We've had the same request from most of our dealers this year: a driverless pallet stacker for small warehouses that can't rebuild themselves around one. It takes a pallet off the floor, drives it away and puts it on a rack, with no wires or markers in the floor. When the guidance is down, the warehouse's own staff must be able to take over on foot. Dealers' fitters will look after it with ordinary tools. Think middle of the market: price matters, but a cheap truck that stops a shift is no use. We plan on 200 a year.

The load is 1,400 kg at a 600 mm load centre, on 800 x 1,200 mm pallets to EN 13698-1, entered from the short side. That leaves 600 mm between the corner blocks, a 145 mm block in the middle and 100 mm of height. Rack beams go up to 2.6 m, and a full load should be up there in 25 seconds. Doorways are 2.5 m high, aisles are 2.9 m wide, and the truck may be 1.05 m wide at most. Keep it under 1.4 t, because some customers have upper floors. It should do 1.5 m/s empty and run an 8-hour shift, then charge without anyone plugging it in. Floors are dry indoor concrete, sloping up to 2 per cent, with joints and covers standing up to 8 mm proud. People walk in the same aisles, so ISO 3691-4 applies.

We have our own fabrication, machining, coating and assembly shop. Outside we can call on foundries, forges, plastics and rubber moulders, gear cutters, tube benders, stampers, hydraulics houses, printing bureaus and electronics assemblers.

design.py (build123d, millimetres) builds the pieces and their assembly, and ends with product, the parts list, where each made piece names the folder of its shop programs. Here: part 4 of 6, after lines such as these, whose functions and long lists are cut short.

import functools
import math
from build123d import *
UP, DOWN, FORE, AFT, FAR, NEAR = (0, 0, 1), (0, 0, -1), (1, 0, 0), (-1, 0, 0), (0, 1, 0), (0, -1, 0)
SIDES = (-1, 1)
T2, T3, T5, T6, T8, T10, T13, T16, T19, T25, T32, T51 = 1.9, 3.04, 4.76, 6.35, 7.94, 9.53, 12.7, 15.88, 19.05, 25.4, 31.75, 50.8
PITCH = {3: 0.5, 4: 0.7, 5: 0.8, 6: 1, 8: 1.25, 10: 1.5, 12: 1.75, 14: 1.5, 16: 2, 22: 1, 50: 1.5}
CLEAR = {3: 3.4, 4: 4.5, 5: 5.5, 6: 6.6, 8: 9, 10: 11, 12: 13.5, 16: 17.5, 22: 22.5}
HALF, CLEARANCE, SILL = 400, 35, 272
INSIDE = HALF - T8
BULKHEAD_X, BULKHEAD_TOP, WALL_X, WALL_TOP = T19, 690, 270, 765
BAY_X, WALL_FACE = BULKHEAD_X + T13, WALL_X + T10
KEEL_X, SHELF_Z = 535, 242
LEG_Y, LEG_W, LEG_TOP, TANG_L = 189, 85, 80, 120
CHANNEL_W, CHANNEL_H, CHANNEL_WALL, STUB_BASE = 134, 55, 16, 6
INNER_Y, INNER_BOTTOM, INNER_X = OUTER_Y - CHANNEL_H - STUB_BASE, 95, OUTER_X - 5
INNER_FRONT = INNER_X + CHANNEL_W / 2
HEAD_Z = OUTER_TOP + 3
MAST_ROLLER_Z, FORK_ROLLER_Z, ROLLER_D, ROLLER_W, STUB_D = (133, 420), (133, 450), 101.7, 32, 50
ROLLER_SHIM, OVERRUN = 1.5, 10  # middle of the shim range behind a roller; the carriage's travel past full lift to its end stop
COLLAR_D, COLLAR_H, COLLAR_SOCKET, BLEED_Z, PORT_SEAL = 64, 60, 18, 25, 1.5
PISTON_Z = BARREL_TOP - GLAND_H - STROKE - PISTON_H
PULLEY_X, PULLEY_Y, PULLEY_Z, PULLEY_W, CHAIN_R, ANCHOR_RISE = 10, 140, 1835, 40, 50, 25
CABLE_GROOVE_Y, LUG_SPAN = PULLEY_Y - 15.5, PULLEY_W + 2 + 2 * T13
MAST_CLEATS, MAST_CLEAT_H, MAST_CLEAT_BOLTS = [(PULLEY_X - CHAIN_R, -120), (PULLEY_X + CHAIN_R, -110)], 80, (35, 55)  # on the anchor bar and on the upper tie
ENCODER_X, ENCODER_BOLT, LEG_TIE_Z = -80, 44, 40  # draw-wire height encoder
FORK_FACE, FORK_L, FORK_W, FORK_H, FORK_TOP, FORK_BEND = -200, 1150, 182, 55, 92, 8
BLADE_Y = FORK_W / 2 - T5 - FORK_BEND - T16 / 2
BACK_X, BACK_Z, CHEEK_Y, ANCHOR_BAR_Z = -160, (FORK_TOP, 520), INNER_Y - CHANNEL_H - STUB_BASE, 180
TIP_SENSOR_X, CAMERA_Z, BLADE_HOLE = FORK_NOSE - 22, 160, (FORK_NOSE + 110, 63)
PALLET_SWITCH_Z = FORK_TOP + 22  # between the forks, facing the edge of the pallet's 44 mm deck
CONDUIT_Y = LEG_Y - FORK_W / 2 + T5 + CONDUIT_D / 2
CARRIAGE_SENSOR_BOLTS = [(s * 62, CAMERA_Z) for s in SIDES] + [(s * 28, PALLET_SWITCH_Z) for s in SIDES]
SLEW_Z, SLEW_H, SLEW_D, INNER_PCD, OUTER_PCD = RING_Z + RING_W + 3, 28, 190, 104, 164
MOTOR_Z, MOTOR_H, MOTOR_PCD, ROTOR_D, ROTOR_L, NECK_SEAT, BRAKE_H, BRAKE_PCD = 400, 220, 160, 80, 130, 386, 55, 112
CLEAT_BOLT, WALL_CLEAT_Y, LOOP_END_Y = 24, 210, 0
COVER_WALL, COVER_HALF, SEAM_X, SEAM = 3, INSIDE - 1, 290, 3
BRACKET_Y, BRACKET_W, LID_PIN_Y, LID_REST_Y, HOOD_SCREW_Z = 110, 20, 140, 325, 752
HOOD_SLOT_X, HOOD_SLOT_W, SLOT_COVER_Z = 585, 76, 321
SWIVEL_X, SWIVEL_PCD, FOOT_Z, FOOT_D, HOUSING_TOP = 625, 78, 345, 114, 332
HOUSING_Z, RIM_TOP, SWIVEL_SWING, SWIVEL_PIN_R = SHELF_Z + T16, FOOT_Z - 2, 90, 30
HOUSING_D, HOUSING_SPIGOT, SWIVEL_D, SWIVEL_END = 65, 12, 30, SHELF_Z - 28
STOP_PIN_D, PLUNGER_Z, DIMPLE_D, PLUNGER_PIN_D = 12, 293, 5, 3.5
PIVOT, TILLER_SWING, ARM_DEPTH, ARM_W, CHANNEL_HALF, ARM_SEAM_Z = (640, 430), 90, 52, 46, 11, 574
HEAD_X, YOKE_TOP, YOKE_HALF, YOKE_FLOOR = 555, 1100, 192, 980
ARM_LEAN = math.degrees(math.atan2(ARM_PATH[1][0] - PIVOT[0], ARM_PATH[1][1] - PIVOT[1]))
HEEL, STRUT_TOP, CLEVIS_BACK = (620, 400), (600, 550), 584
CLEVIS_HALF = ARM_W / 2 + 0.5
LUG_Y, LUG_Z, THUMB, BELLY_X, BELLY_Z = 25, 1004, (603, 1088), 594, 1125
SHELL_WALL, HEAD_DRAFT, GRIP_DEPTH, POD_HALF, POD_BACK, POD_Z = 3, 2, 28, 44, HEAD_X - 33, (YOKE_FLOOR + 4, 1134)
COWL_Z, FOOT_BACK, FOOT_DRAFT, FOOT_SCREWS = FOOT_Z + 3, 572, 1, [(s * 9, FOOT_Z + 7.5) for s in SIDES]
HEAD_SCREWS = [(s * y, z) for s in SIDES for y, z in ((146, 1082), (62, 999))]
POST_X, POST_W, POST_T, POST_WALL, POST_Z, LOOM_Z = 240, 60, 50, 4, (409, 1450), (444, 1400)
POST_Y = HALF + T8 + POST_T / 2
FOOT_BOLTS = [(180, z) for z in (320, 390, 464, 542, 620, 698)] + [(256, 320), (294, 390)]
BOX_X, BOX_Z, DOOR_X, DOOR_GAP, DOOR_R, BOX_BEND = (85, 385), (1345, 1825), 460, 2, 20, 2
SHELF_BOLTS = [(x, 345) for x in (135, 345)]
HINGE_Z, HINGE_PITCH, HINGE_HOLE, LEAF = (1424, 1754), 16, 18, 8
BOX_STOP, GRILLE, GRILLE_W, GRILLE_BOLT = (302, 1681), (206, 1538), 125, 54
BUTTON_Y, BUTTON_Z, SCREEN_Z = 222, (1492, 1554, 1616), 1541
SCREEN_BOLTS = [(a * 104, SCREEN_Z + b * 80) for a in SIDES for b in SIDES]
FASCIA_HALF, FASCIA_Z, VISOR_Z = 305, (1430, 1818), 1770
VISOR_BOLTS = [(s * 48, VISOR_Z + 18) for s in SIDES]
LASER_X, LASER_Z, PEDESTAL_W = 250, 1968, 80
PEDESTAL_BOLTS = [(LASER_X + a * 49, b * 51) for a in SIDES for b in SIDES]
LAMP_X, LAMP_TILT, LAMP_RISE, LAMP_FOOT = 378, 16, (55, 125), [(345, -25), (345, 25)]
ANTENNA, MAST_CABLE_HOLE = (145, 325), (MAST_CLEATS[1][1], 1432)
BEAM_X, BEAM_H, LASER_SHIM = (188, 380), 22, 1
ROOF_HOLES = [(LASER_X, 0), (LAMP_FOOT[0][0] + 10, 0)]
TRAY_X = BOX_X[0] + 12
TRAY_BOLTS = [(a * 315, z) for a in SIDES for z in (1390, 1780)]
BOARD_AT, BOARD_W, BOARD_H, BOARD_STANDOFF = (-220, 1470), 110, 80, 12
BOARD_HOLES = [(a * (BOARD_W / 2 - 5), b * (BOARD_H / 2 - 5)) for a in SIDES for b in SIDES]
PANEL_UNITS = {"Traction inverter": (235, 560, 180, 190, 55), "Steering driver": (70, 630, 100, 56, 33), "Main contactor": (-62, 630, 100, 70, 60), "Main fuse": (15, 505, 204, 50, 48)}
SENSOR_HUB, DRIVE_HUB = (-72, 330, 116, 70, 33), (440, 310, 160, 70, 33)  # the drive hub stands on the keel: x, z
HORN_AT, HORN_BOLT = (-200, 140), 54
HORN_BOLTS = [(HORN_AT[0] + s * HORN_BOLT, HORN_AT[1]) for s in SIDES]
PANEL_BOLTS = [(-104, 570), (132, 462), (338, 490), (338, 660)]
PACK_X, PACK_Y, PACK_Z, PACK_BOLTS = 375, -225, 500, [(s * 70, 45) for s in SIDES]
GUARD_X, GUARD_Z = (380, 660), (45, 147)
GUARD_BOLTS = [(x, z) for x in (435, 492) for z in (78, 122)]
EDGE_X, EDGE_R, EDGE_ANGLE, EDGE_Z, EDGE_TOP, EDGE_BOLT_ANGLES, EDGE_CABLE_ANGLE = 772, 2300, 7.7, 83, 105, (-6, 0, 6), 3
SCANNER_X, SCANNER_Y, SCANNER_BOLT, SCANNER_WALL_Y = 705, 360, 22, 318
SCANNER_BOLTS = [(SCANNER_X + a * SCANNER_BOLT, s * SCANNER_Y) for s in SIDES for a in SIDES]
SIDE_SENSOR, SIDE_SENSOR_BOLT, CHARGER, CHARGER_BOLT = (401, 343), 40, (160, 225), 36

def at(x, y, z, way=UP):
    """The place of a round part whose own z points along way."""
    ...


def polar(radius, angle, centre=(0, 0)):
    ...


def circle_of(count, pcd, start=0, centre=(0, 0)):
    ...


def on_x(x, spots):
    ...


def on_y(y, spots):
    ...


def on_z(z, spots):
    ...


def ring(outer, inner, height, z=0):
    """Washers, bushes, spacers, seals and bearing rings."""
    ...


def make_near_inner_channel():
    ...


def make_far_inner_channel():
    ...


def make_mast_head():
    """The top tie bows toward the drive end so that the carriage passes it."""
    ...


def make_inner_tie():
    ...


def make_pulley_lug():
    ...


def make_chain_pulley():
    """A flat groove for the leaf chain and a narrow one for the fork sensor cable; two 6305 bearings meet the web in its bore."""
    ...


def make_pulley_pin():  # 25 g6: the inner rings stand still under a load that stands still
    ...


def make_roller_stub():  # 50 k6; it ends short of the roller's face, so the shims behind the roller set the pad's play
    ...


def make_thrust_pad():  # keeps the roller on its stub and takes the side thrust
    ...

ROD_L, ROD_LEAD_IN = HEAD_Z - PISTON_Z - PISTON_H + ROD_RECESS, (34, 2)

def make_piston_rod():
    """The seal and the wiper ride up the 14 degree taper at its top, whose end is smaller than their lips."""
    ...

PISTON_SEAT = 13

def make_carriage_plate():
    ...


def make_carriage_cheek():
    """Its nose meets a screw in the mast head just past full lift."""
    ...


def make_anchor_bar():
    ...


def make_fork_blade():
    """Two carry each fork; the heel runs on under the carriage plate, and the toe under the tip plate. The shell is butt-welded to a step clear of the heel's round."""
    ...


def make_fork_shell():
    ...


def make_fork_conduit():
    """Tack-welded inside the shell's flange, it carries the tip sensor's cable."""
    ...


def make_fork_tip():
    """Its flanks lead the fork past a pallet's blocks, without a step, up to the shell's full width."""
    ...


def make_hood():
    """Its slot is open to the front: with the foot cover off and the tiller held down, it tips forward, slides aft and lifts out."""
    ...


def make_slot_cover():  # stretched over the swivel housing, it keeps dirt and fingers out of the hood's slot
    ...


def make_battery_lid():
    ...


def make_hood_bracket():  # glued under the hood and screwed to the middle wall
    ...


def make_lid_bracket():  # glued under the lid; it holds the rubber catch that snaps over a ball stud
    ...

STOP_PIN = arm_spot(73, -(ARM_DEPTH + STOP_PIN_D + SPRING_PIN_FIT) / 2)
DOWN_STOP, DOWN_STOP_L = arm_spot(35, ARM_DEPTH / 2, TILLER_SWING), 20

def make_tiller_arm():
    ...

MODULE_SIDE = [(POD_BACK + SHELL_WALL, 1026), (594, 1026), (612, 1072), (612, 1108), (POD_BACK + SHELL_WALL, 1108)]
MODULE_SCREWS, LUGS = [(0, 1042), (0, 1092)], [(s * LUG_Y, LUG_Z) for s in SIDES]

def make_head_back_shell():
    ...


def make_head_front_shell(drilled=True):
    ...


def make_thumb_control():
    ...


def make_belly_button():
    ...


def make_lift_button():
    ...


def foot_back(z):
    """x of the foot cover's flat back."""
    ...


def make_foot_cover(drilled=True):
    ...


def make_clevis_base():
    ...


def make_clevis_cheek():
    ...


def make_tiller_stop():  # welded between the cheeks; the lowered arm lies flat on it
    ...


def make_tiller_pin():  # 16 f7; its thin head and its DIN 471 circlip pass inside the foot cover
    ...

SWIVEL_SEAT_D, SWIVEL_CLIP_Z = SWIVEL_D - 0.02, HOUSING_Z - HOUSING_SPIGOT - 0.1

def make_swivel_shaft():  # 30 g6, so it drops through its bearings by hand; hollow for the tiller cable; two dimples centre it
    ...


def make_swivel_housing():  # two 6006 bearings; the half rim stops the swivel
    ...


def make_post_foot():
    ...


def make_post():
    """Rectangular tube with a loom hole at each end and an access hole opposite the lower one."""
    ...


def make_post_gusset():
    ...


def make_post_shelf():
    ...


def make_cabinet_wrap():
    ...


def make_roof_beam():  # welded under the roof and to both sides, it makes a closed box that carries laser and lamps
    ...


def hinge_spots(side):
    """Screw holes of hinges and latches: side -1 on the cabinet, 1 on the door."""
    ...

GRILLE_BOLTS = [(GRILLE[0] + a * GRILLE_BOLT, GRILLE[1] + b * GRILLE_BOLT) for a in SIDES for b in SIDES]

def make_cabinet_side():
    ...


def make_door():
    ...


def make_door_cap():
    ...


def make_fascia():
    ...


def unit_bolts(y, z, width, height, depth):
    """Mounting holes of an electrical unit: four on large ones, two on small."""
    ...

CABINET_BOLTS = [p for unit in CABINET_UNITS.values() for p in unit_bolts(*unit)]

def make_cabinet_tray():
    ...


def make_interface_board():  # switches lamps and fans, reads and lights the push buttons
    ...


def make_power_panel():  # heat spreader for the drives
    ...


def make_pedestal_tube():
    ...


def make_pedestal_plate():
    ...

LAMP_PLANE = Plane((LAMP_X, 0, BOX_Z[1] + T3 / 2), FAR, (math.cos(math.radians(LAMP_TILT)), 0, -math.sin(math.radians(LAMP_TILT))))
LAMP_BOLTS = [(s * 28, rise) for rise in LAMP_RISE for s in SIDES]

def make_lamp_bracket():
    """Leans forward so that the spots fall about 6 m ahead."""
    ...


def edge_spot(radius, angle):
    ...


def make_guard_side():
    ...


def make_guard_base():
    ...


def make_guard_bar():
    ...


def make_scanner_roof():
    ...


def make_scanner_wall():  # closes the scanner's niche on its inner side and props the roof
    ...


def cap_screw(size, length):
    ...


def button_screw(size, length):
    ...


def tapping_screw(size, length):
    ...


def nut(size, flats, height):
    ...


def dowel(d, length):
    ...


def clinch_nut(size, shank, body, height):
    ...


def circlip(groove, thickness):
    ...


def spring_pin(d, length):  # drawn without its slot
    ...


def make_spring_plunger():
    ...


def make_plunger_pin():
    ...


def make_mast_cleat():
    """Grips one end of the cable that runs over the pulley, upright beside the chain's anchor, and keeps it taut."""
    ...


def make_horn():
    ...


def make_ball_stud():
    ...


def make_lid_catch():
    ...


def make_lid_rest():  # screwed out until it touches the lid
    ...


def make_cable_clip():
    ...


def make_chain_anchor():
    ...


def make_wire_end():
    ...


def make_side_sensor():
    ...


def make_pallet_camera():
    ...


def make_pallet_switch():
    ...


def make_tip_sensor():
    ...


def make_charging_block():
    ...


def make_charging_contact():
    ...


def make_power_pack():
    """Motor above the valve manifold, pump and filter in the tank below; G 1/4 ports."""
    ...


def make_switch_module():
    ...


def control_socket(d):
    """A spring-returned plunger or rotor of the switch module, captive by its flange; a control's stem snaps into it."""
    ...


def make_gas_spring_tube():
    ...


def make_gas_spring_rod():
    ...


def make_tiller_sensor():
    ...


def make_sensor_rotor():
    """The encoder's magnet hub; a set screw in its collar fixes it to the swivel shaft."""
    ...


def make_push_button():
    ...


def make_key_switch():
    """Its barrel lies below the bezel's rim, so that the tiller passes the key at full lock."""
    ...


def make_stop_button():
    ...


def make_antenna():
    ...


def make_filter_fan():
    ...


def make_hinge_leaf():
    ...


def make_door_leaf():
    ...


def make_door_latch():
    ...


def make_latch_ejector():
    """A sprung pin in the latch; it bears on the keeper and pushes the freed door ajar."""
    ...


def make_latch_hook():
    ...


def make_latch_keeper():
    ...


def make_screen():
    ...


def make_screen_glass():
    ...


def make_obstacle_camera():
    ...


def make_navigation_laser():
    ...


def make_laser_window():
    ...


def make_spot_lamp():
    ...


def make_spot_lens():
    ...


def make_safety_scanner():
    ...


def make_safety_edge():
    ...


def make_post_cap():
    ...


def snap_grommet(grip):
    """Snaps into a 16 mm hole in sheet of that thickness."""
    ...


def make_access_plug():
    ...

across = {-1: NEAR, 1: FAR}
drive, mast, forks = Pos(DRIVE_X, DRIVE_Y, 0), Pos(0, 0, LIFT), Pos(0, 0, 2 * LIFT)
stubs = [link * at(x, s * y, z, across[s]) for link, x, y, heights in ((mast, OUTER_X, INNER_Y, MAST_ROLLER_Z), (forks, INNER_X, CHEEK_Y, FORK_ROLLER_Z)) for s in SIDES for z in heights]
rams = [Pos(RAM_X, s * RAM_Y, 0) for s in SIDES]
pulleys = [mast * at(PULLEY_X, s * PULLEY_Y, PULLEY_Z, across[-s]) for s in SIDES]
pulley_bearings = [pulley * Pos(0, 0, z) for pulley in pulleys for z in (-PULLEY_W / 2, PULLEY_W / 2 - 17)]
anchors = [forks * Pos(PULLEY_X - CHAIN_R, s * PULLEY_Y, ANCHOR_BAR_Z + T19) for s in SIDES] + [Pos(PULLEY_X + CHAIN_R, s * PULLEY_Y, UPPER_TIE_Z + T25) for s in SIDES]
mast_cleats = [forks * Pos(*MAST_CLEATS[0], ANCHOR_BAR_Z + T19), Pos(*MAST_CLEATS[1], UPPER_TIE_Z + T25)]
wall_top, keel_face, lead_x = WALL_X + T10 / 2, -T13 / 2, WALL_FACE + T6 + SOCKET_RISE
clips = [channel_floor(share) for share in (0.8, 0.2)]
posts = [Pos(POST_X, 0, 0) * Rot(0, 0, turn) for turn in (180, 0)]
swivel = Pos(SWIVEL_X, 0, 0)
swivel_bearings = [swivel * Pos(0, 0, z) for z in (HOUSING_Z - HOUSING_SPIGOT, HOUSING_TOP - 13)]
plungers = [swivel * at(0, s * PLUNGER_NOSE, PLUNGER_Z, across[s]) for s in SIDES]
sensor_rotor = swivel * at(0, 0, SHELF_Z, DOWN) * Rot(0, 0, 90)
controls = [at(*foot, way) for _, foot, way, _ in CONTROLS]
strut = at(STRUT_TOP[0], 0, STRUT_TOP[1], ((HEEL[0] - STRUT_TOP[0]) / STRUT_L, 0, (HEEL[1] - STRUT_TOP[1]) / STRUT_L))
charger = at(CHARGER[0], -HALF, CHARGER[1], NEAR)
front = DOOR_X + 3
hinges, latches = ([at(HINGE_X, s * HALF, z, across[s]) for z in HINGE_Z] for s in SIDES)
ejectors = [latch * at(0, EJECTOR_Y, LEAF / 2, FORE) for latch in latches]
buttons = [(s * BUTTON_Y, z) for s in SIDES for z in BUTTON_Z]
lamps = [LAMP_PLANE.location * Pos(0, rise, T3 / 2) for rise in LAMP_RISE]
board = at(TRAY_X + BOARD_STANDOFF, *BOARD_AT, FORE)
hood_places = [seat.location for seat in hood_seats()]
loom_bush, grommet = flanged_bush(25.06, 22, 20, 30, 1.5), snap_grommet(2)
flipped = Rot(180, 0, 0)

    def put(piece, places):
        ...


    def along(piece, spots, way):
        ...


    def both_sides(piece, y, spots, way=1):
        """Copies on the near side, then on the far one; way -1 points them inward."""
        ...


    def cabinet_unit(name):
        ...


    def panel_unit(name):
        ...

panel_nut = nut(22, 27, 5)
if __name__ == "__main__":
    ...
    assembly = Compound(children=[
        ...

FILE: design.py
        *put(make_piston_rod(), [mast * ram * Pos(0, 0, HEAD_Z - ROD_L) for ram in rams]),  # Piston rod
        *put(cap_screw(12, 50), [mast * ram * at(0, 0, PISTON_Z + PISTON_SEAT, DOWN) for ram in rams]),  # Piston screw, thread lock
        *put(cap_screw(12, 50), [mast * ram * Pos(0, 0, HEAD_Z + T32) for ram in rams]),  # Rod screw, thread lock
        mast * Pos(INNER_X, -INNER_Y, 0) * make_near_inner_channel(),  # Near inner channel-1
        mast * Pos(INNER_X, INNER_Y, 0) * make_far_inner_channel(),  # Far inner channel-1
        mast * Pos(0, 0, HEAD_Z) * make_mast_head(),  # Mast head-1
        *put(cap_screw(12, 25), [mast * at(INNER_FRONT, s * (CHEEK_Y - T19 / 2), HEAD_Z + T32 / 2, AFT) for s in SIDES]),  # Carriage stop screw, thread lock
        mast * Pos(INNER_FRONT - T10, 0, INNER_BOTTOM) * make_inner_tie(),  # Inner tie-1
        *put(make_pulley_lug(), [mast * Pos(PULLEY_X, s * PULLEY_Y + a * (LUG_SPAN - T13) / 2, PULLEY_Z) for s in SIDES for a in SIDES]),  # Pulley lug
        *put(make_chain_pulley(), pulleys),  # Chain pulley
        *put(ring(36.6, 25, 17), pulley_bearings),  # Pulley bearing inner
        *put(ring(62, 36.66, 17), pulley_bearings),  # Pulley bearing outer
        *put(ring(33, 25.1, PULLEY_W - 34, 17 - PULLEY_W / 2), pulleys),  # Pulley spacer
        *put(ring(35, 25.1, 1, -0.5), [p * Pos(0, 0, a * (PULLEY_W + 1) / 2) for p in pulleys for a in SIDES]),  # Pulley shim
        *put(make_pulley_pin(), [p * Pos(0, 0, LUG_SPAN / 2) for p in pulleys]),  # Pulley pin
        *put(circlip(23.9, 1.2), [p * Pos(0, 0, -LUG_SPAN / 2 - 1.45) for p in pulleys]),  # Pulley circlip
        *put(make_chain_anchor(), [p * Pos(0, 0, ANCHOR_RISE) for p in anchors]),  # Chain anchor
        *put(nut(16, 24, 8), anchors),  # Anchor lock nut
        *put(nut(16, 24, 14.8), [p * Pos(0, 0, -plate) * flipped for p, plate in zip(anchors, (T19, T19, T25, T25))]),  # Anchor nut
        *put(make_roller_stub(), stubs),  # Roller stub
        *put(ring(62, 50.1, ROLLER_SHIM, STUB_BASE), stubs),  # Roller shim
        *put(ring(68, STUB_D, ROLLER_W, STUB_BASE + ROLLER_SHIM), stubs),  # Mast roller inner
        *put(ring(ROLLER_D, 68.06, ROLLER_W, STUB_BASE + ROLLER_SHIM), stubs),  # Mast roller
        *put(make_thrust_pad(), [stub * Pos(0, 0, STUB_BASE + ROLLER_SHIM + ROLLER_W) for stub in stubs]),  # Thrust pad

        forks * Pos(BACK_X, 0, 0) * make_carriage_plate(),  # Carriage plate-1
        *put(make_carriage_cheek(), [forks * Pos(0, s * (CHEEK_Y - T19 / 2), 0) for s in SIDES]),  # Carriage cheek
        forks * Pos(0, 0, ANCHOR_BAR_Z) * make_anchor_bar(),  # Anchor bar-1
        forks * at(ENCODER_X, 0, ANCHOR_BAR_Z, DOWN) * make_wire_end(),  # Draw wire end-1
        *put(make_fork_blade(), [forks * Pos(0, s * LEG_Y + a * BLADE_Y, 0) for s in SIDES for a in SIDES]),  # Fork blade
        *put(make_fork_shell(), [forks * Pos(0, s * LEG_Y, 0) for s in SIDES]),  # Fork shell
        *put(make_fork_conduit(), [forks * at(FORK_FACE, s * CONDUIT_Y, BLADE_HOLE[1], AFT) for s in SIDES]),  # Fork conduit
        *put(make_fork_tip(), [forks * Pos(0, s * LEG_Y, FORK_TOP - T16) for s in SIDES]),  # Fork tip
        *put(make_tip_sensor(), [forks * Pos(TIP_SENSOR_X, s * LEG_Y, FORK_TOP - T16) for s in SIDES]),  # Fork tip sensor
        *put(button_screw(5, 10), [forks * at(TIP_SENSOR_X, s * LEG_Y + a * 24, FORK_TOP - T16 - 5, DOWN) for s in SIDES for a in SIDES]),  # Tip sensor screw
        forks * at(BACK_X, 0, CAMERA_Z, AFT) * make_pallet_camera(),  # Pallet camera-1
        forks * at(BACK_X, 0, PALLET_SWITCH_Z, AFT) * make_pallet_switch(),  # Pallet switch-1
        *put(button_screw(5, 12), [forks * at(BACK_X - 5, *p, AFT) for p in CARRIAGE_SENSOR_BOLTS]),  # Carriage sensor screw
        *put(make_mast_cleat(), mast_cleats),  # Mast cleat
        *put(button_screw(5, 12), [cleat * Pos(0, reach, 5) for cleat in mast_cleats for reach in MAST_CLEAT_BOLTS]),  # Mast cleat screw

        Pos(PACK_X, PACK_Y, PACK_Z) * make_power_pack(),  # Power pack-1
        *along(cap_screw(10, 20), [(WALL_FACE + 10, PACK_Y + y, PACK_Z + z) for y, z in PACK_BOLTS], FORE),  # Power pack screw
        Pos(WALL_FACE, 0, 0) * make_power_panel(),  # Power panel-1
        *along(button_screw(8, 16), on_x(WALL_FACE + T6, PANEL_BOLTS), FORE),  # Panel screw, thread lock
        panel_unit("Traction inverter"),  # Traction inverter-1
        panel_unit("Steering driver"),  # Steering driver-1
        panel_unit("Main contactor"),  # Main contactor-1
        panel_unit("Main fuse"),  # Main fuse-1
        panel_unit("Sensor hub"),  # Sensor hub-1
        panel_unit("Drive hub"),  # Drive hub-1
        *along(button_screw(5, 10), on_y(keel_face - 4, unit_bolts(*DRIVE_HUB)), NEAR),  # Drive hub screw
        at(WALL_FACE, *HORN_AT, FORE) * make_horn(),  # Horn-1
        *along(button_screw(5, 12), on_x(WALL_FACE + 5, HORN_BOLTS), FORE),  # Horn screw
        *along(button_screw(5, 10), on_x(WALL_FACE + T6 + 4, [p for unit in PANEL_UNITS.values() for p in unit_bolts(*unit)]) + on_x(WALL_FACE + 4, unit_bolts(*SENSOR_HUB)), FORE),  # Panel unit screw

        make_hood(),  # Hood-1
        *put(make_hood_bracket(), [(0, s * BRACKET_Y, 0) for s in SIDES]),  # Hood bracket
        *along(tapping_screw(4.8, 25), [(WALL_X, s * BRACKET_Y, HOOD_SCREW_Z) for s in SIDES], AFT),  # Hood screw
        make_battery_lid(),  # Battery lid-1
        *put(make_lid_bracket(), [(0, s * LID_PIN_Y, 0) for s in SIDES]),  # Lid bracket
        *put(make_ball_stud(), [(wall_top, s * LID_PIN_Y, WALL_TOP) for s in SIDES]),  # Lid stud
        *put(make_lid_catch(), [(wall_top, s * LID_PIN_Y, WALL_TOP) for s in SIDES]),  # Lid catch
        *put(make_lid_rest(), [(wall_top, s * LID_REST_Y, WALL_TOP) for s in SIDES]),  # Lid rest
        *put(make_stop_button(), [hood_places[0]] + [at(BOX_STOP[0], s * (HALF + 1.5), BOX_STOP[1], across[s]) for s in SIDES]),  # Emergency stop button
        hood_places[1] * make_key_switch(),  # Key switch-1
        *put(panel_nut, [p * Pos(0, 0, -COVER_WALL - 0.3) * flipped for p in hood_places]),  # Hood button nut

        swivel * Pos(0, 0, HOUSING_Z) * make_swivel_housing(),  # Swivel housing-1
        *put(cap_screw(6, 20), [swivel * Pos(*p, HOUSING_Z + 10) for p in circle_of(4, SWIVEL_PCD, 45)]),  # Swivel housing screw
        swivel * Pos(0, 0, SLOT_COVER_Z) * make_slot_cover(),  # Slot cover-1
        *put(ring(38.2, SWIVEL_D, 13), swivel_bearings),  # Swivel bearing inner
        *put(ring(55, 38.26, 13), swivel_bearings),  # Swivel bearing outer
        swivel * make_swivel_shaft(),  # Swivel shaft-1
        swivel * Pos(0, 0, SWIVEL_CLIP_Z - 1.5) * circlip(28.6, 1.5),  # Swivel circlip-1
        *put(make_spring_plunger(), plungers),  # Swivel plunger
        *put(make_plunger_pin(), plungers),  # Plunger pin
        swivel * Pos(-SWIVEL_PIN_R, 0, FOOT_Z + T13 - 24) * spring_pin(STOP_PIN_D, 24),  # Swivel stop pin-1
        swivel * at(0, 0, SHELF_Z, DOWN) * make_tiller_sensor(),  # Tiller angle sensor-1
        sensor_rotor * make_sensor_rotor(),  # Tiller sensor rotor-1
        sensor_rotor * at(15.99, 0, 21.5, FORE) * ring(4, 0, 6, -6),  # Rotor set screw-1
        *put(button_screw(5, 12), [swivel * at(*p, SHELF_Z - 5, DOWN) for p in circle_of(2, SWIVEL_PCD, 90)]),  # Tiller sensor screw
        Pos(0, 0, FOOT_Z) * make_clevis_base(),  # Clevis base-1
        *put(make_clevis_cheek(), [(0, s * (CLEVIS_HALF + T6 / 2), 0) for s in SIDES]),  # Clevis cheek
        make_foot_cover(),  # Foot cover-1
        *along(button_screw(4, 10), on_x(foot_back(FOOT_SCREWS[0][1] - 2), FOOT_SCREWS), AFT),  # Foot cover screw, nylon patch
        at(PIVOT[0], -CLEVIS_HALF - T6, PIVOT[1], NEAR) * make_tiller_pin(),  # Tiller pin-1
        at(PIVOT[0], CLEVIS_HALF + T6 + 0.15, PIVOT[1], FAR) * circlip(15.2, 1),  # Tiller circlip-1
        at(STOP_PIN[0], -30, STOP_PIN[1], FAR) * spring_pin(STOP_PIN_D, 60),  # Tiller stop pin-1
        Pos(DOWN_STOP[0], 0, DOWN_STOP[1]) * Rot(0, 90 + ARM_LEAN + TILLER_SWING, 0) * make_tiller_stop(),  # Tiller stop-1
        at(STRUT_TOP[0], -30, STRUT_TOP[1], FAR) * spring_pin(8, 60),  # Gas spring pin-1
        at(HEEL[0], -22.5, HEEL[1], FAR) * dowel(8, 45),  # Heel pin-1
        strut * make_gas_spring_tube(),  # Gas spring tube-1
        strut * make_gas_spring_rod(),  # Gas spring rod-1
        make_tiller_arm(),  # Tiller arm-1
        *both_sides(ring(18, 16.02, 20), ARM_W / 2, [PIVOT], -1),  # Tiller bush
        *put(make_cable_clip(), clips),  # Tiller cable clip
        make_head_back_shell(),  # Head back shell-1
        make_head_front_shell(),  # Head front shell-1
        make_switch_module(),  # Tiller switch module-1
        *put(control_socket(10), controls[:2]),  # Thumb rotor
        controls[2] * control_socket(12),  # Belly plunger-1
        *put(control_socket(16), controls[3:]),  # Button plunger
        *along(button_screw(4, 10), on_x(POD_BACK, MODULE_SCREWS), AFT),  # Module screw
        *along(tapping_screw(4.2, 19), on_x(HEAD_X - SHELL_WALL, HEAD_SCREWS), AFT),  # Head screw
        *along(button_screw(5, 12), on_x(HEAD_X - 5 - SHELL_WALL, LUGS), AFT),  # Head lug screw
        *both_sides(make_thumb_control(), 45, [THUMB]),  # Thumb control
        Pos(BELLY_X, 0, BELLY_Z) * make_belly_button(),  # Belly button-1
        *put(make_lift_button(), controls[3:5]),  # Lift button
        controls[5] * make_lift_button(),  # Horn button-1

        *put(make_post_foot(), [(0, s * (HALF + T8 / 2), 0) for s in SIDES]),  # Post foot
        *put(make_post(), [p * Pos(0, POST_Y, 0) for p in posts]),  # Post
        *put(make_post_gusset(), [p * Pos(0, POST_Y, BOX_Z[0] - T8) * Rot(0, 0, turn) * Pos(POST_W / 2, 0, 0) for p in posts for turn in (0, 180)]),  # Post gusset
        *put(make_post_shelf(), [p * Pos(0, 0, BOX_Z[0] - T8) for p in posts]),  # Post shelf
        *put(make_post_cap(), [p * Pos(0, POST_Y, POST_Z[1]) for p in posts]),  # Post cap
        *both_sides(make_access_plug(), POST_Y + POST_T / 2, [(POST_X, LOOM_Z[0])]),  # Access plug
        *both_sides(button_screw(8, 16), HALF + T8, FOOT_BOLTS),  # Post screw, thread lock
        make_cabinet_wrap(),  # Cabinet wrap-1
        Pos(0, 0, BOX_Z[1] - T2) * make_roof_beam(),  # Roof beam-1
        *put(make_cabinet_side(), [(0, s * (HALF - T2 / 2), 0) for s in SIDES]),  # Cabinet side
        *both_sides(loom_bush, INSIDE, [(POST_X, LOOM_Z[0])], -1) + both_sides(loom_bush, HALF - T2, [(POST_X, LOOM_Z[1])], -1),  # Loom bush
        *along(grommet, on_x(BOX_X[0] + T2, [MAST_CABLE_HOLE]), FORE) + along(grommet, on_z(BOX_Z[1] - T2, ROOF_HOLES), DOWN),  # Grommet
        at(TRAY_X + T3, *MAST_CABLE_HOLE, FORE) * snap_grommet(3.1),  # Tray grommet-1
        *put(button_screw(8, 10), [(x, s * y, BOX_Z[0] + T2) for s in SIDES for x, y in SHELF_BOLTS]),  # Cabinet screw, thread lock
        *both_sides(clinch_nut(5, 6.4, 8.7, 2), HALF - T2, hinge_spots(-1), -1),  # Hinge nut
        *along(clinch_nut(6, 8.7, 11, 4), on_z(BOX_Z[1] - T2, PEDESTAL_BOLTS + LAMP_FOOT), DOWN),  # Roof nut
        *along(ring(8.7, 6, 12), on_x(BOX_X[0], TRAY_BOLTS), FORE),  # Tray standoff
        Pos(TRAY_X, 0, 0) * make_cabinet_tray(),  # Cabinet tray-1
        *along(button_screw(6, 12), on_x(TRAY_X + T3, TRAY_BOLTS), FORE),  # Tray screw
        cabinet_unit("Navigation computer"),  # Navigation computer-1
        cabinet_unit("Safety controller"),  # Safety controller-1
        cabinet_unit("Network switch"),  # Network switch-1
        cabinet_unit("Wireless client"),  # Wireless client-1
        cabinet_unit("Isolated converter"),  # Isolated converter-1
        *along(clinch_nut(4, 5.4, 7.9, 2), on_x(TRAY_X, CABINET_BOLTS), AFT),  # Tray nut
        *along(button_screw(4, 10), on_x(TRAY_X + T3 + 4, CABINET_BOLTS), FORE),  # Cabinet unit screw
        *put(ring(4.2, 3, BOARD_STANDOFF), [board * Pos(*p, -BOARD_STANDOFF) for p in BOARD_HOLES]),  # Board standoff
        board * make_interface_board(),  # Interface board-1
        *put(cap_screw(3, 8), [board * Pos(*p, 1.6) for p in BOARD_HOLES]),  # Board screw
        *both_sides(make_filter_fan(), HALF, [GRILLE]),  # Filter fan
        *both_sides(button_screw(4, 8), HALF - T2, GRILLE_BOLTS, -1),  # Filter fan screw
        *both_sides(ring(64, CLEAR[22], 1.5), HALF, [BOX_STOP]),  # Stop button collar
        Pos(*ANTENNA, BOX_Z[1]) * make_antenna(),  # Antenna-1
        *both_sides(panel_nut, HALF - T2, [BOX_STOP], -1) + along(panel_nut, [(*ANTENNA, BOX_Z[1] - T2)], DOWN) + along(panel_nut, on_x(DOOR_X - T2, buttons), AFT),  # Button nut
        make_door(),  # Door-1
        *put(make_door_cap(), [(0, 0, BOX_Z[0]), (0, 0, BOX_Z[1] - T2)]),  # Door cap
        Pos(DOOR_X, 0, 0) * make_fascia(),  # Fascia-1
        *along(make_push_button(), on_x(front, buttons), FORE),  # Push button
        at(front, 0, SCREEN_Z, FORE) * make_screen(),  # Touch screen-1
        at(front, 0, SCREEN_Z, FORE) * make_screen_glass(),  # Touch screen glass-1
        *along(button_screw(4, 10), on_x(DOOR_X - T2, SCREEN_BOLTS), AFT),  # Screen screw
        Pos(front, 0, VISOR_Z) * make_obstacle_camera(),  # Obstacle camera-1
        *along(button_screw(5, 12), on_x(DOOR_X - T2, VISOR_BOLTS), AFT),  # Camera screw
        *put(make_hinge_leaf(), hinges),  # Hinge leaf
        *put(make_door_leaf(), hinges),  # Door leaf
        *put(make_door_latch(), latches),  # Door latch
        *put(make_latch_hook(), latches),  # Latch hook
        *put(make_latch_ejector(), ejectors),  # Latch ejector
        *put(make_latch_keeper(), latches),  # Latch keeper
        *both_sides(button_screw(5, 8), HALF - T2, hinge_spots(1), -1),  # Door screw, thread lock
        *both_sides(button_screw(5, 12), HALF + LEAF, hinge_spots(-1)),  # Hinge screw
        *put(make_pedestal_plate(), [(LASER_X, 0, z) for z in (BOX_Z[1], LASER_Z - LASER_SHIM - T5)]),  # Pedestal plate
        Pos(LASER_X, 0, BOX_Z[1] + T5) * make_pedestal_tube(),  # Pedestal tube-1
        *put(ring(12, 6.1, LASER_SHIM), on_z(LASER_Z - LASER_SHIM, PEDESTAL_BOLTS)),  # Laser shim
        Pos(LASER_X, 0, LASER_Z) * make_navigation_laser(),  # Navigation laser-1
        Pos(LASER_X, 0, LASER_Z) * make_laser_window(),  # Navigation laser window-1
        *along(button_screw(6, 12), on_z(LASER_Z - LASER_SHIM - T5, PEDESTAL_BOLTS), DOWN),  # Laser screw, thread lock
        *put(button_screw(6, 12), on_z(BOX_Z[1] + T5, PEDESTAL_BOLTS) + on_z(BOX_Z[1] + T3, LAMP_FOOT)),  # Roof screw, thread lock
        make_lamp_bracket(),  # Lamp bracket-1
        *put(make_spot_lamp(), lamps),  # Blue spot lamp
        *put(make_spot_lens(), lamps),  # Blue spot lens
        *put(button_screw(5, 10), [LAMP_PLANE.location * Pos(*p, -T3 / 2) * flipped for p in LAMP_BOLTS]),  # Lamp screw, thread lock

        *put(make_guard_side(), [(0, s * (HALF + T8 / 2), 0) for s in SIDES]),  # Guard side
        Pos(0, 0, GUARD_Z[0] - T6) * make_guard_base(),  # Guard base-1
        make_guard_bar(),  # Guard bar-1
        *put(make_scanner_roof(), [Pos(0, 0, GUARD_Z[1]) * flipped, Pos(0, 0, GUARD_Z[1] - T5)]),  # Scanner roof
        *put(make_scanner_wall(), [(0, s * (SCANNER_WALL_Y + T5 / 2), 0) for s in SIDES]),  # Scanner wall
        *both_sides(button_screw(8, 16), HALF + T8, GUARD_BOLTS),  # Guard screw, thread lock
        *put(make_safety_scanner(), [(SCANNER_X, s * SCANNER_Y, GUARD_Z[0]) for s in SIDES]),  # Safety scanner
        *along(button_screw(5, 12), on_z(GUARD_Z[0] - T6, SCANNER_BOLTS), DOWN),  # Scanner screw
        make_safety_edge(),  # Safety edge-1
        *put(button_screw(6, 16), [at(*edge_spot(EDGE_R - T6, a), EDGE_Z, (*polar(-1, a), 0)) for a in EDGE_BOLT_ANGLES]),  # Edge screw
        *both_sides(make_side_sensor(), HALF, [SIDE_SENSOR]),  # Side sensor
        *both_sides(button_screw(5, 12), HALF + 5, [(SIDE_SENSOR[0] + a * SIDE_SENSOR_BOLT, SIDE_SENSOR[1]) for a in SIDES]),  # Side sensor screw
        charger * make_charging_block(),  # Charging block-1
        *put(make_charging_contact(), [charger * Pos(0, s * 21, 0) for s in SIDES]),  # Charging contact
        *put(cap_screw(6, 20), [charger * Pos(s * CHARGER_BOLT, 0, 12.5) for s in SIDES]),  # Charging block screw
    ])

    # ------------------------------------------------------------ pieces

    RED, BLACK, GREY, ZINC = "#d9381c paint", "#222327 paint", "#3a3b40 paint", "zinc steel"
    S235, S355, DC01 = "mild steel S235", "structural steel S355", "steel DC01"

    def made(material, finish, *names):
        return {name: {"folder": name.lower().replace(" ", "_"), "material": material, "finish": finish} for name in names}

    def standard(kind, *names):
        return {name: {"bought": kind} for name in names}

    def unit(kind, finish, material, grams=None, threads=(), **more):
        return {"bought": kind, "finish": finish, "material": material, **({"grams": grams} if grams else {}), **({"threads": list(threads)} if threads else {}), **more}

    def thread(size, spots, way, depth, male=False, pitch=None):
        return [{"male": male, "d": size, "pitch": pitch or PITCH[size], "from": list(p), "to": list(Vector(p) + Vector(way) * depth)} for p in spots]

    centre = [(0, 0, 0)]
    barrel = thread(22, centre, DOWN, 18, True)
    hinge_threads = thread(5, [(HINGE_HOLE, s * HINGE_PITCH, 0) for s in SIDES], UP, 7.2)
    motor_name = "induction traction motor 24 V 2.3 kW 2650 rpm with safe sine encoder"
    gearmotor_name = "brushless steering gear motor 24 V 165 W 3000 rpm, planetary gearbox 60:1 with long bearing nose, with encoder"
    bevel_name, slew_name = "spiral bevel gearbox set 7:43, module 3", "sealed ball slewing ring bearing 80 x 190 x 28"
    caster_name = "sprung swivel castor 115 x 55, polyurethane, 600 kg, preload 3.5 kN, 150 N/mm, 12 mm travel"
    roller_name, plunger_name = "sealed mast roller bearing 50 x 101.7 x 32", "spring plunger M8 x 22, 55 N, with steel pin and thread lock"
    module_name = "tiller switch module, CAN, with tilt sensor and spring-returned travel, lift, horn and body-protection switches"
    brake_name, strut_name = "spring-applied brake 24 V 20 N m", "gas spring 10/22, 1200 N, stroke 52, with damping"
    sensor_name, laser_name = "safe absolute multi-turn steering encoder, CAN", "navigation laser 360 degrees, 24 V 36 W"
    hinge_name, latch_name = "cabinet torque hinge 52 x 58, 4 N m, with 110 degree stop", "spring-loaded cabinet hook latch with 15 N ejector"
    screen_name, lamp_name, charger_name = "touch screen 7 inch, 24 V 8 W", "blue LED spot lamp 24 V 6 W", "charging contact block 100 A"

    pieces = {
        **made(S235, RED, "Near side plate", "Far side plate", "Middle wall", "Battery floor", "Keel", "Drive plate", "Caster plate", "Leg bridge", "Leg tie", "Clevis cheek", "Tiller stop"),
        **made("cast steel", RED, "Skirt"),
        **made(S355, RED, "Bulkhead", "Leg bar", "Leg sole", "Leg cheek", "Tiller shelf", "Clevis base"),
        **made("steel C45", RED, "Swivel shaft"),
        **made(S355, BLACK, "Near outer channel", "Far outer channel", "Near inner channel", "Far inner channel", "Mast tie", "Upper tie", "Mast head", "Inner tie", "Pulley lug", "Cylinder seat",
               "Cylinder sleeve", "Cylinder barrel", "Cylinder base", "Cylinder collar", "Carriage plate", "Carriage cheek", "Anchor bar", "Roller stub", "Fork shell", "Fork tip"),
        **made("wear steel 450 HB", BLACK, "Fork blade"),
        **made(S235, BLACK, "Ballast plate", "Fork conduit", "Post foot", "Post", "Post gusset", "Post shelf", "Pedestal tube", "Pedestal plate", "Lamp bracket", "Guard side", "Guard base", "Guard bar", "Scanner roof", "Scanner wall"),
        **made(S235, GREY, "Mast wing", "Gear case lid"),
        **made(S355, ZINC, "Rocker plate", "Motor neck"),
        **made(S355, "blackened steel", "Swivel housing"),
        **made("alloy steel 42CrMo4", "blackened steel", "Load axle", "Rocker pin", "Pulley pin", "Tiller pin", "Ring gear"),
        **made("alloy steel 42CrMo4", "steel", "Wheel shaft"),
        **made("steel C45", "blackened steel", "Chain pulley", "Shaft end washer"),
        **made("case-hardening steel 16MnCr5", "steel", "Motor pinion", "Layshaft gear", "Steering pinion"),
        **made("hardened shaft steel", "chrome", "Piston rod"),
        **made("ductile iron", GREY, "Gear case", "Gear case cover", "Wheel hub"),
        **made("cast iron", "blackened steel", "Piston", "Cylinder gland"),
        **made("phosphor bronze", "bronze", "Thrust pad"),
        **made("aluminium A356", RED, "Tiller arm"),
        **made("aluminium 5052-H32", "aluminium", "Power panel", "Cabinet tray"),
        **made(DC01, BLACK, "Cabinet wrap", "Cabinet side", "Roof beam"),
        **made(DC01, ZINC, "Caster shim"),
        **made(DC01, RED, "Door", "Door cap"),
        **made("ABS", "#26272c plastic", "Hood", "Battery lid", "Hood bracket", "Lid bracket"),
        **made("ABS", "#15161a plastic", "Fascia"),
        **made("PC", "clear", "Mast shield"),
        **made("rubber NBR", "black rubber", "Slot cover"),
        **made("PA6-GF30", "#2b2c31 plastic", "Head back shell", "Head front shell"),
        **made("ABS", "#d9381c plastic", "Foot cover"),
        **made("PA12", "#2b2c31 plastic", "Lift button"), "Horn button": {"folder": "lift_button", "material": "PA12", "finish": "#2b2c31 plastic"},
        **made("PA12", RED, "Thumb control", "Belly button"),
        **made("FR4", "green", "Interface board"),
        **standard("ISO4762 M3x8", "Board screw"),
        **standard("ISO4762 M6x8", "Bleed screw"), **standard("ISO4762 M6x20", "Cover screw", "Steering unit screw", "Swivel housing screw", "Charging block screw"), **standard("ISO4762 M6x65", "Brake screw"),
        **standard("ISO4762 M8x25", "Motor screw"), **standard("ISO4762 M8x30", "Lid screw"), **standard("ISO4762 M8x100", "Neck screw"),
        **standard("ISO4762 M10x20", "Power pack screw"), **standard("ISO4762 M10x25", "Caster screw, thread lock"), **standard("ISO4762 M10x35", "Slewing ring screw"),
        **standard("ISO4762 M12x25", "Wheel bolt, thread lock", "Carriage stop screw, thread lock"), **standard("ISO4762 M12x30", "Mast bolt", "Shaft end screw, thread lock"), **standard("ISO4762 M12x50", "Piston screw, thread lock", "Rod screw, thread lock"),
        **standard("ISO4762 M12x130", "Battery bolt"),
        **standard("ISO7380 M4x8", "Filter fan screw"), **standard("ISO7380 M4x10", "Cabinet unit screw", "Screen screw", "Foot cover screw, nylon patch", "Module screw"), **standard("ISO7380 M5x8", "Door screw, thread lock"),
        **standard("ISO7380 M5x10", "Tip sensor screw", "Panel unit screw", "Drive hub screw", "Lamp screw, thread lock"),
        **standard("ISO7380 M5x12", "Carriage sensor screw", "Tiller sensor screw", "Head lug screw", "Camera screw", "Hinge screw", "Scanner screw", "Side sensor screw", "Cleat screw", "Mast cleat screw", "Horn screw"),
        **standard("ISO7380 M6x8", "Side plate screw"), **standard("ISO7380 M6x12", "Shield screw", "Height encoder screw", "Tray screw", "Laser screw, thread lock", "Roof screw, thread lock"), **standard("ISO7380 M6x16", "Edge screw"),
        **standard("ISO7380 M8x10", "Cabinet screw, thread lock"), **standard("ISO7380 M8x16", "Post screw, thread lock", "Guard screw, thread lock", "Panel screw, thread lock"),
        **standard("TAPPING 4.2x19", "Head screw"), **standard("TAPPING 4.8x25", "Hood screw"), **standard("ISO4026 M4x6", "Rotor set screw"), **standard("ISO4026 M8x8", "Sleeve set screw"),
        **standard("ISO4026 M6x16", "Rocker set screw, thread lock"), **standard("ISO4032 M16", "Anchor nut"), **standard("ISO4035 M16", "Anchor lock nut"),
        **standard("CLINCH M4", "Tray nut"), **standard("CLINCH M5", "Hinge nut"), **standard("CLINCH M6", "Roof nut"), **standard("STANDOFF M6x12", "Tray standoff"), **standard("STANDOFF M3x12", "Board standoff"),
        **standard("ISO2338 8x24", "Lid dowel"), **standard("ISO2338 8x45", "Heel pin"),
        **{name: unit(f"slotted spring pin ISO 8752 {size}", "blackened steel", "spring steel") for name, size in
           (("Gas spring pin", "8 x 60"), ("Steering stop pin", "10 x 40"), ("Steering stop peg", "10 x 40"), ("Swivel stop pin", "12 x 24"), ("Tiller stop pin", "12 x 60"))},
        **standard("BEARING 6204-2RS", "Load bearing inner", "Load bearing outer"),
        **{f"{name} bearing {part}": unit(kind, "steel", "steel", grams) for name, kind, masses in (("Swivel", "sealed ball bearing 6006-2RS, 30 x 55 x 13", (40, 76)), ("Pulley", "sealed ball bearing 6305-2RS, 25 x 62 x 17", (70, 160)))
           for part, grams in zip(("inner", "outer"), masses)},
        **standard("ORING 135x3", "Cover O-ring"), **standard("ORING 41x2", "Gland O-ring"),
        "Rocker bush": unit("PTFE-lined plain bush 20 x 22 x 10", "bronze", "phosphor bronze"),
        "Tiller bush": unit("PTFE-lined plain bush 16 x 18 x 20", "bronze", "phosphor bronze"),
        "Wheel shim": unit("shim washer DIN 988 20 x 28 x 2", "steel", "steel"), "Pulley shim": unit("shim washer DIN 988 25 x 35 x 1", "steel", "steel"),
        "Pulley spacer": unit("bearing spacer ring 25 x 33 x 6", "steel", "steel"),
        "Roller shim": unit("shim washer DIN 988 50 x 62 x 1.5", "steel", "steel"),  # picked from 0.5 to 3 to suit the welded frames, and again as the pads wear
        "Laser shim": unit("shim washer DIN 988 6 x 12 x 1", "steel", "steel"),  # picked to level the scan plane
        "Mast lock washer": unit("wedge lock washer pair M12, 13 x 19.5 x 2", ZINC, "steel"),
        "Bleed seal": unit("bonded seal 6.7 x 10 x 1, steel with NBR lip", ZINC, "steel"), "Port seal": unit("bonded seal 14.7 x 22 x 1.5, steel with NBR lip", ZINC, "steel"),
        "Wheel bearing shim": unit("shim washer DIN 988 55 x 68 x 0.5", "steel", "steel"), "Layshaft shim": unit("shim washer DIN 988 37 x 47 x 0.5", "steel", "steel"),  # picked to set preload and tooth contact
        **{name: unit(f"circlip DIN 471 {size}", "blackened steel", "spring steel", flexible=True) for name, size in (("Swivel circlip", "30 x 1.5"), ("Pinion circlip", "20 x 1.2"), ("Pulley circlip", "25 x 1.2"), ("Tiller circlip", "16 x 1"))},
        "Swivel plunger": unit(plunger_name, "blackened steel", "steel", 5, thread(8, centre, UP, 22, True)), "Plunger pin": unit(plunger_name, "steel", "steel", 1),
        "Lid stud": unit("ball stud M5, 7 mm ball", ZINC, "steel", 4, thread(5, centre, DOWN, 10, True)), "Lid catch": unit("rubber catch for a 7 mm ball stud, 40 N", "black rubber", "rubber NBR", 2),
        "Lid rest": unit("adjustable rubber buffer on an M5 stud", "black rubber", "steel", 7, thread(5, centre, DOWN, 10, True)),
        "Motor cleat": unit("upright cable cleat for five leads", "black plastic", "PA6", 35), "Wall cleat": unit("wall cable cleat for five leads", "black plastic", "PA6", 50),
        "Floor cleat": unit("cable cleat for four leads", "black plastic", "PA6", 12), "Mast cleat": unit("upright cable cleat for one 4 mm lead", "black plastic", "PA6", 25),
        "Tiller cable clip": unit("self-adhesive cable clip 19 x 19 for 5 mm cable", "black plastic", "PA6", 1),
        "Crown key": unit("parallel key DIN 6885 A 12 x 8 x 56", "steel", "steel C45"),
        "Oil plug": unit("sealing plug M10 x 1", ZINC, "steel", threads=thread(10, centre, DOWN, 10, True, 1)),
        "Shaft seal": unit("radial lip seal 48 x 62 x 8 NBR", "black rubber", "rubber NBR"),
        "Rod seal": unit("hydraulic rod seal 35 x 41 x 6, polyurethane", "blue plastic", "TPU"),
        "Rod wiper": unit("rod wiper 35 x 41 x 7 NBR", "black rubber", "rubber NBR"),
        "Load wheel": unit("load wheel 85 x 60, polyurethane on steel", "#a5301f plastic", "steel", 1050),
        "Drive tyre": unit("press-on tyre 230 x 90 x 180, polyurethane on a steel band", "#a5301f plastic", "steel", 3900),
        "Caster top": unit(caster_name, ZINC, "steel", 1100), "Caster fork": unit(caster_name, ZINC, "steel", 1150), "Caster slide": unit(caster_name, ZINC, "steel", 500),
        "Caster spring": unit(caster_name, "#b3261e paint", "spring steel", 300), "Caster wheel": unit(caster_name, "#a5301f plastic", "steel", 1900),
        "Wheel bearing cone": unit("taper roller bearing 32008, 40 x 68 x 19", "steel", "steel", 170), "Wheel bearing cup": unit("taper roller bearing 32008, 40 x 68 x 19", "steel", "steel", 100),
        "Layshaft bearing cone": unit("taper roller bearing 32005, 25 x 47 x 15", "steel", "steel", 70), "Layshaft bearing cup": unit("taper roller bearing 32005, 25 x 47 x 15", "steel", "steel", 45),
        "Pinion bearing cone": unit("taper roller bearing 32906, 30 x 47 x 12", "steel", "steel", 45), "Pinion bearing cup": unit("taper roller bearing 32906, 30 x 47 x 12", "steel", "steel", 28),
        "Mast roller inner": unit(roller_name, "steel", "steel", 410), "Mast roller": unit(roller_name, "steel", "steel", 1080),  # sold in steps of 0.3, and picked to suit each channel
        "Bevel pinion": unit(bevel_name, "steel", "steel", 550), "Crown wheel": unit(bevel_name, "steel", "steel", 1650),
        "Slewing ring inner": unit(slew_name, "steel", "steel", 1700),
        "Slewing ring outer": unit(slew_name, "steel", "steel", 3000, thread(10, on_z(0, circle_of(8, OUTER_PCD, 22.5)), UP, SLEW_H)),
        "Traction motor": unit(motor_name, "aluminium", "aluminium", 15000, thread(6, on_z(MOTOR_H, circle_of(3, BRAKE_PCD)), DOWN, 16)), "Traction rotor": unit(motor_name, "steel", "steel", 5500),
        "Brake": unit(brake_name, ZINC, "steel", 3200, thread(5, [(s * CLEAT_BOLT, 0, BRAKE_H) for s in SIDES], DOWN, 10)), "Brake disc": unit(brake_name, "dark grey plastic", "steel", 250),
        "Steering motor": unit(gearmotor_name, BLACK, "steel", 4100), "Steering motor shaft": unit(gearmotor_name, "steel", "steel", 340),
        "Steering encoder": unit(sensor_name, "aluminium", "aluminium", 700), "Steering encoder shaft": unit(sensor_name, "steel", "steel", 340),
        "Chain anchor": unit("leaf chain anchor M16 for BL534 chain", ZINC, "steel", 270, thread(16, centre, DOWN, 80, True)),
        "Burst valve": unit("hose burst valve with swivel elbow M14 x 1.5", ZINC, "steel", 110, thread(14, centre, DOWN, 12, True)),
        "Height encoder": unit("absolute draw-wire encoder 3 m, CAN", "aluminium", "aluminium", 800), "Draw wire end": unit("draw-wire end fitting M6", ZINC, "steel", 8, thread(6, centre, DOWN, 12, True)),
        "Fork tip sensor": unit("photoelectric sensor 24 V", "black plastic", "ABS", 40), "Pallet switch": unit("photoelectric pallet sensor 24 V", "black plastic", "ABS", 60),
        "Pallet camera": unit("3D pallet camera 24 V 8 W", BLACK, "aluminium", 380), "Side sensor": unit("ultrasonic side sensor 24 V", "#1b1c1f plastic", "ABS", 260),
        "Battery": unit("lithium iron phosphate battery 24 V 240 Ah with protection board, thermistor, CAN, 500 A fuse, and a charge port behind its own relay and 125 A fuse", GREY, "steel", 65000),
        "Power pack": unit("hydraulic power pack 24 V 3 kW, 180 bar, relief 200 bar, with tank, pump contactor, check and proportional lowering valves", "aluminium", "aluminium", 22000),
        "Traction inverter": unit("AC traction inverter 24 V 250 A with safe torque off", "aluminium", "aluminium", 2600),
        "Steering driver": unit("steering servo driver 24 V 30 A with safe torque off", "aluminium", "aluminium", 550), "Main contactor": unit("main contactor 24 V 500 A with feedback contact", "black plastic", "PA6-GF30", 950),
        "Main fuse": unit("fuse box with negative bus, key relay and 250 A, 200 A, 40 A and 20 A fuses", "black plastic", "PA6-GF30", 750), "Battery plug": unit("keyed battery connector 640 A with handle", "red plastic", "PC", 600),
        "Drive hub": unit("safe drive hub 24 V with speed monitor, torque-off and brake outputs, M12 sockets", "yellow plastic", "PBT-GF30", 520), "Horn": unit("horn 24 V 2 A, 105 dB", BLACK, "steel", 260),
        "Sensor hub": unit("safe input and output hub 24 V, M12 sockets", "yellow plastic", "PBT-GF30", 380),
        "Navigation computer": unit("navigation computer 24 V 40 W", "aluminium", "aluminium", 2300), "Safety controller": unit("two-channel safety controller 24 V 10 W", "yellow plastic", "PC", 900),
        "Network switch": unit("Ethernet switch 24 V 5 W", GREY, "aluminium", 450), "Wireless client": unit("wireless client 24 V 5 W", GREY, "aluminium", 350),
        "Isolated converter": unit("isolated DC converter 24 V to 24 V 300 W", "aluminium", "aluminium", 900),
        "Tiller angle sensor": unit("magnetic hollow shaft encoder, 20 mm bore", "black plastic", "PBT-GF30", 110),
        "Tiller sensor rotor": unit("magnetic hollow shaft encoder, 20 mm bore", "aluminium", "aluminium", 22, thread(4, [(10, 0, 21.5)], FORE, 6)),
        "Tiller switch module": unit(module_name, "black plastic", "ABS", 250, thread(4, on_x(MODULE_SIDE[0][0], MODULE_SCREWS), FORE, 9)),
        **{name: unit(module_name, "black plastic", "acetal (POM)", 2) for name in ("Thumb rotor", "Belly plunger", "Button plunger")},
        "Gas spring tube": unit(strut_name, BLACK, "steel", 140), "Gas spring rod": unit(strut_name, "chrome", "steel", 70),
        "Emergency stop button": unit("emergency stop button 22 mm, two channels", "#c4161c plastic", "PA6", 60, barrel), "Stop button collar": unit("stop button legend plate 64 mm", "#e8c63a plastic", "ABS", 6),
        "Key switch": unit("flush key switch 22 mm", "#55565a plastic", "PA6", 70, barrel), "Push button": unit("illuminated push button 22 mm 24 V", "chrome", "PA6", 40, barrel),
        "Antenna": unit("puck antenna 2.4 and 5 GHz", "black plastic", "ASA", 90, barrel),
        **{name: unit("panel nut M22 x 1", "black plastic", "PA6", 3, thread(22, centre, UP, 5)) for name in ("Button nut", "Hood button nut")},
        "Filter fan": unit("filter fan 125 x 125, 24 V 3 W", "#c9c9c6 plastic", "ABS", 280, thread(4, [(a * GRILLE_BOLT, b * GRILLE_BOLT, 0) for a in SIDES for b in SIDES], UP, 7.5)),
        "Hinge leaf": unit(hinge_name, BLACK, "zinc", 90), "Door leaf": unit(hinge_name, BLACK, "zinc", 80, hinge_threads),
        "Door latch": unit(latch_name, BLACK, "zinc", 75), "Latch hook": unit(latch_name, BLACK, "zinc", 25), "Latch ejector": unit(latch_name, "steel", "steel", 2),
        "Latch keeper": unit("keeper for a hook latch", BLACK, "zinc", 70, hinge_threads),
        "Touch screen": unit(screen_name, "#2c2d33 plastic", "ABS", 750, thread(4, [(y, z - SCREEN_Z, 0) for y, z in SCREEN_BOLTS], UP, 7)), "Touch screen glass": unit(screen_name, "#cfe4f7 plastic", "glass", 50),
        "Obstacle camera": unit("3D obstacle camera 24 V 10 W", BLACK, "aluminium", 700, thread(5, [(0, y, z - VISOR_Z) for y, z in VISOR_BOLTS], FORE, 12)),
        "Navigation laser": unit(laser_name, "#1a2b55 paint", "aluminium", 2100, thread(6, [(x - LASER_X, y, 0) for x, y in PEDESTAL_BOLTS], UP, 12)),
        "Navigation laser window": unit(laser_name, "#15161a plastic", "PC", 300),
        "Blue spot lamp": unit(lamp_name, BLACK, "aluminium", 330, thread(5, [(u, 0, 0) for u, _ in LAMP_BOLTS[:2]], UP, 10)), "Blue spot lens": unit(lamp_name, "#2447ff plastic", "PC", 25),
        "Safety scanner": unit("safety laser scanner 24 V 6 W", "#2a2b2f plastic", "aluminium", 500, thread(5, [(s * SCANNER_BOLT, 0, 0) for s in SIDES], UP, 10)),
        "Safety edge": unit("pressure-sensitive safety edge 46 x 40 on an aluminium rail", "#34353b rubber", "aluminium", 950,
                            [t for a in EDGE_BOLT_ANGLES for t in thread(6, [(*edge_spot(EDGE_R, a), EDGE_Z)], (*polar(1, a), 0), 12)]),
        "Charging block": unit(charger_name, "#3355b5 plastic", "PA6-GF30", 220), "Charging contact": unit(charger_name, "brass", "brass", 90),
        "Loom bush": unit("ribbed cable bush 22 x 25 x 20", "black plastic", "LDPE", 3),  # bushes, caps and plugs grip by soft ribs that are drawn smooth
        "Frame bush": unit("ribbed cable bush 22 x 25 x 20", "black plastic", "LDPE", 3), "Wall bush": unit("ribbed cable bush 36 x 40 x 10", "black plastic", "LDPE", 4),
        "Grommet": unit("cable grommet 13 x 16 for 2 mm sheet", "black plastic", "LDPE", 1), "Tray grommet": unit("cable grommet 13 x 16 for 3 mm sheet", "black plastic", "LDPE", 1),
        "Shield sleeve": unit("flanged spacer sleeve 6.2 x 8 x 3.1", ZINC, "steel", 2),
        "Post cap": unit("ribbed tube cap 60 x 50", "black plastic", "LDPE", 10), "Access plug": unit("ribbed blanking plug 25", "#111111 plastic", "LDPE", 4),
    }
    pieces["Cylinder gland"]["threads"] = thread(50, [(0, 0, -3)], DOWN, 12, True)
    pieces["Cylinder collar"]["threads"] = thread(50, [(0, 0, COLLAR_H)], DOWN, 16)

    # ------------------------------------------------------------ bodies, joins and joints

    def n(name, *numbers):
        return [f"{name}-{k}" for k in numbers]

    def first(name, count, start=1):
        return n(name, *range(start, start + count))

    def one(*names):
        return [f"{name}-1" for name in names]

    def pair(name, k):
        """The two copies that belong to side, wheel or post k."""
        return n(name, 2 * k - 1, 2 * k)

    def joined(how, copy, others):
        return [[other, copy, how] for other in others]

    def each(how, count, *chains):
        """Joins copy k of each name in a chain to copy k of the next."""
        return [[f"{a}-{k}", f"{b}-{k}", how] for k in range(1, count + 1) for chain in chains for a, b in zip(chain, chain[1:])]

    two, four, eight = (1, 2), (1, 2, 3, 4), range(1, 9)
    side_plates, outer_channels, inner_channels = one("Near side plate", "Far side plate"), one("Near outer channel", "Far outer channel"), one("Near inner channel", "Far inner channel")
    stub_hosts = [host for host in inner_channels + first("Carriage cheek", 2) for _ in two]
    control_copies = dict(zip(("thumb control 1", "thumb control 2", "belly button", "lift button", "lower button", "horn button"),
                              zip(first("Thumb rotor", 2) + one("Belly plunger") + first("Button plunger", 3), first("Thumb control", 2) + one("Belly button") + first("Lift button", 2) + one("Horn button"))))

    bodies = {
        "chassis": one("Bulkhead"),
        "drive unit": one("Gear case", "Gear case lid", "Gear case cover", "Cover O-ring", "Shaft seal", "Ring gear", "Steering stop peg", "Slewing ring inner", "Motor neck", "Traction motor", "Brake", "Motor cleat", "Pinion bearing cup", "Layshaft bearing cup")
        + [c for name in ("Lid dowel", "Oil plug", "Wheel bearing cup", "Wheel bearing shim", "Layshaft shim", "Cleat screw") for c in first(name, 2)]
        + first("Lid screw", 6) + first("Cover screw", 6) + first("Neck screw", 8) + first("Motor screw", 4) + first("Brake screw", 3),
        "drive wheel": first("Crown key", 2) + one("Wheel shaft", "Crown wheel", "Shaft end washer", "Shaft end screw, thread lock", "Wheel hub", "Drive tyre") + first("Wheel bearing cone", 2) + first("Wheel bolt, thread lock", 5),
        "layshaft": one("Bevel pinion", "Layshaft gear", "Pinion bearing cone", "Layshaft bearing cone"),
        "traction rotor": one("Traction rotor", "Motor pinion", "Brake disc"),
        "steering pinion": one("Steering motor shaft", "Steering pinion", "Pinion circlip"),
        "encoder pinion": ["Steering encoder shaft-1", "Steering pinion-2", "Pinion circlip-2"],
        "inner mast": inner_channels + one("Mast head", "Inner tie") + [c for name in ("Pulley lug", "Pulley bearing inner", "Pulley shim", "Roller stub", "Roller shim", "Mast roller inner", "Thrust pad") for c in first(name, 4)]
        + [c for name in ("Pulley pin", "Pulley spacer", "Pulley circlip", "Piston", "Piston rod", "Piston screw, thread lock", "Rod screw, thread lock", "Carriage stop screw, thread lock") for c in first(name, 2)],
        "carriage": one("Carriage plate", "Anchor bar", "Pallet camera", "Pallet switch", "Draw wire end", "Mast cleat") + [c for name in ("Roller stub", "Roller shim", "Mast roller inner", "Thrust pad") for c in first(name, 4, 5)]
        + [c for name in ("Carriage cheek", "Fork shell", "Fork conduit", "Fork tip", "Fork tip sensor", "Chain anchor", "Anchor nut", "Anchor lock nut", "Mast cleat screw") for c in first(name, 2)]
        + first("Fork blade", 4) + first("Tip sensor screw", 4) + first("Carriage sensor screw", 4),
        **{f"mast roller {k}": n("Mast roller", k) for k in eight},
        **{f"chain pulley {k}": n("Chain pulley", k) + pair("Pulley bearing outer", k) for k in two},
        **{f"rocker {k}": pair("Rocker plate", k) + pair("Rocker bush", k) + pair("Load axle", k) + first("Load bearing inner", 4, 4 * k - 3) + first("Wheel shim", 4, 4 * k - 3) for k in two},
        **{f"load wheel {k}": n("Load wheel", k) + pair("Load bearing outer", k) for k in four},
        "caster fork": one("Caster fork") + first("Caster spring", 2),
        "caster slide": one("Caster slide"),
        "caster wheel": one("Caster wheel"),
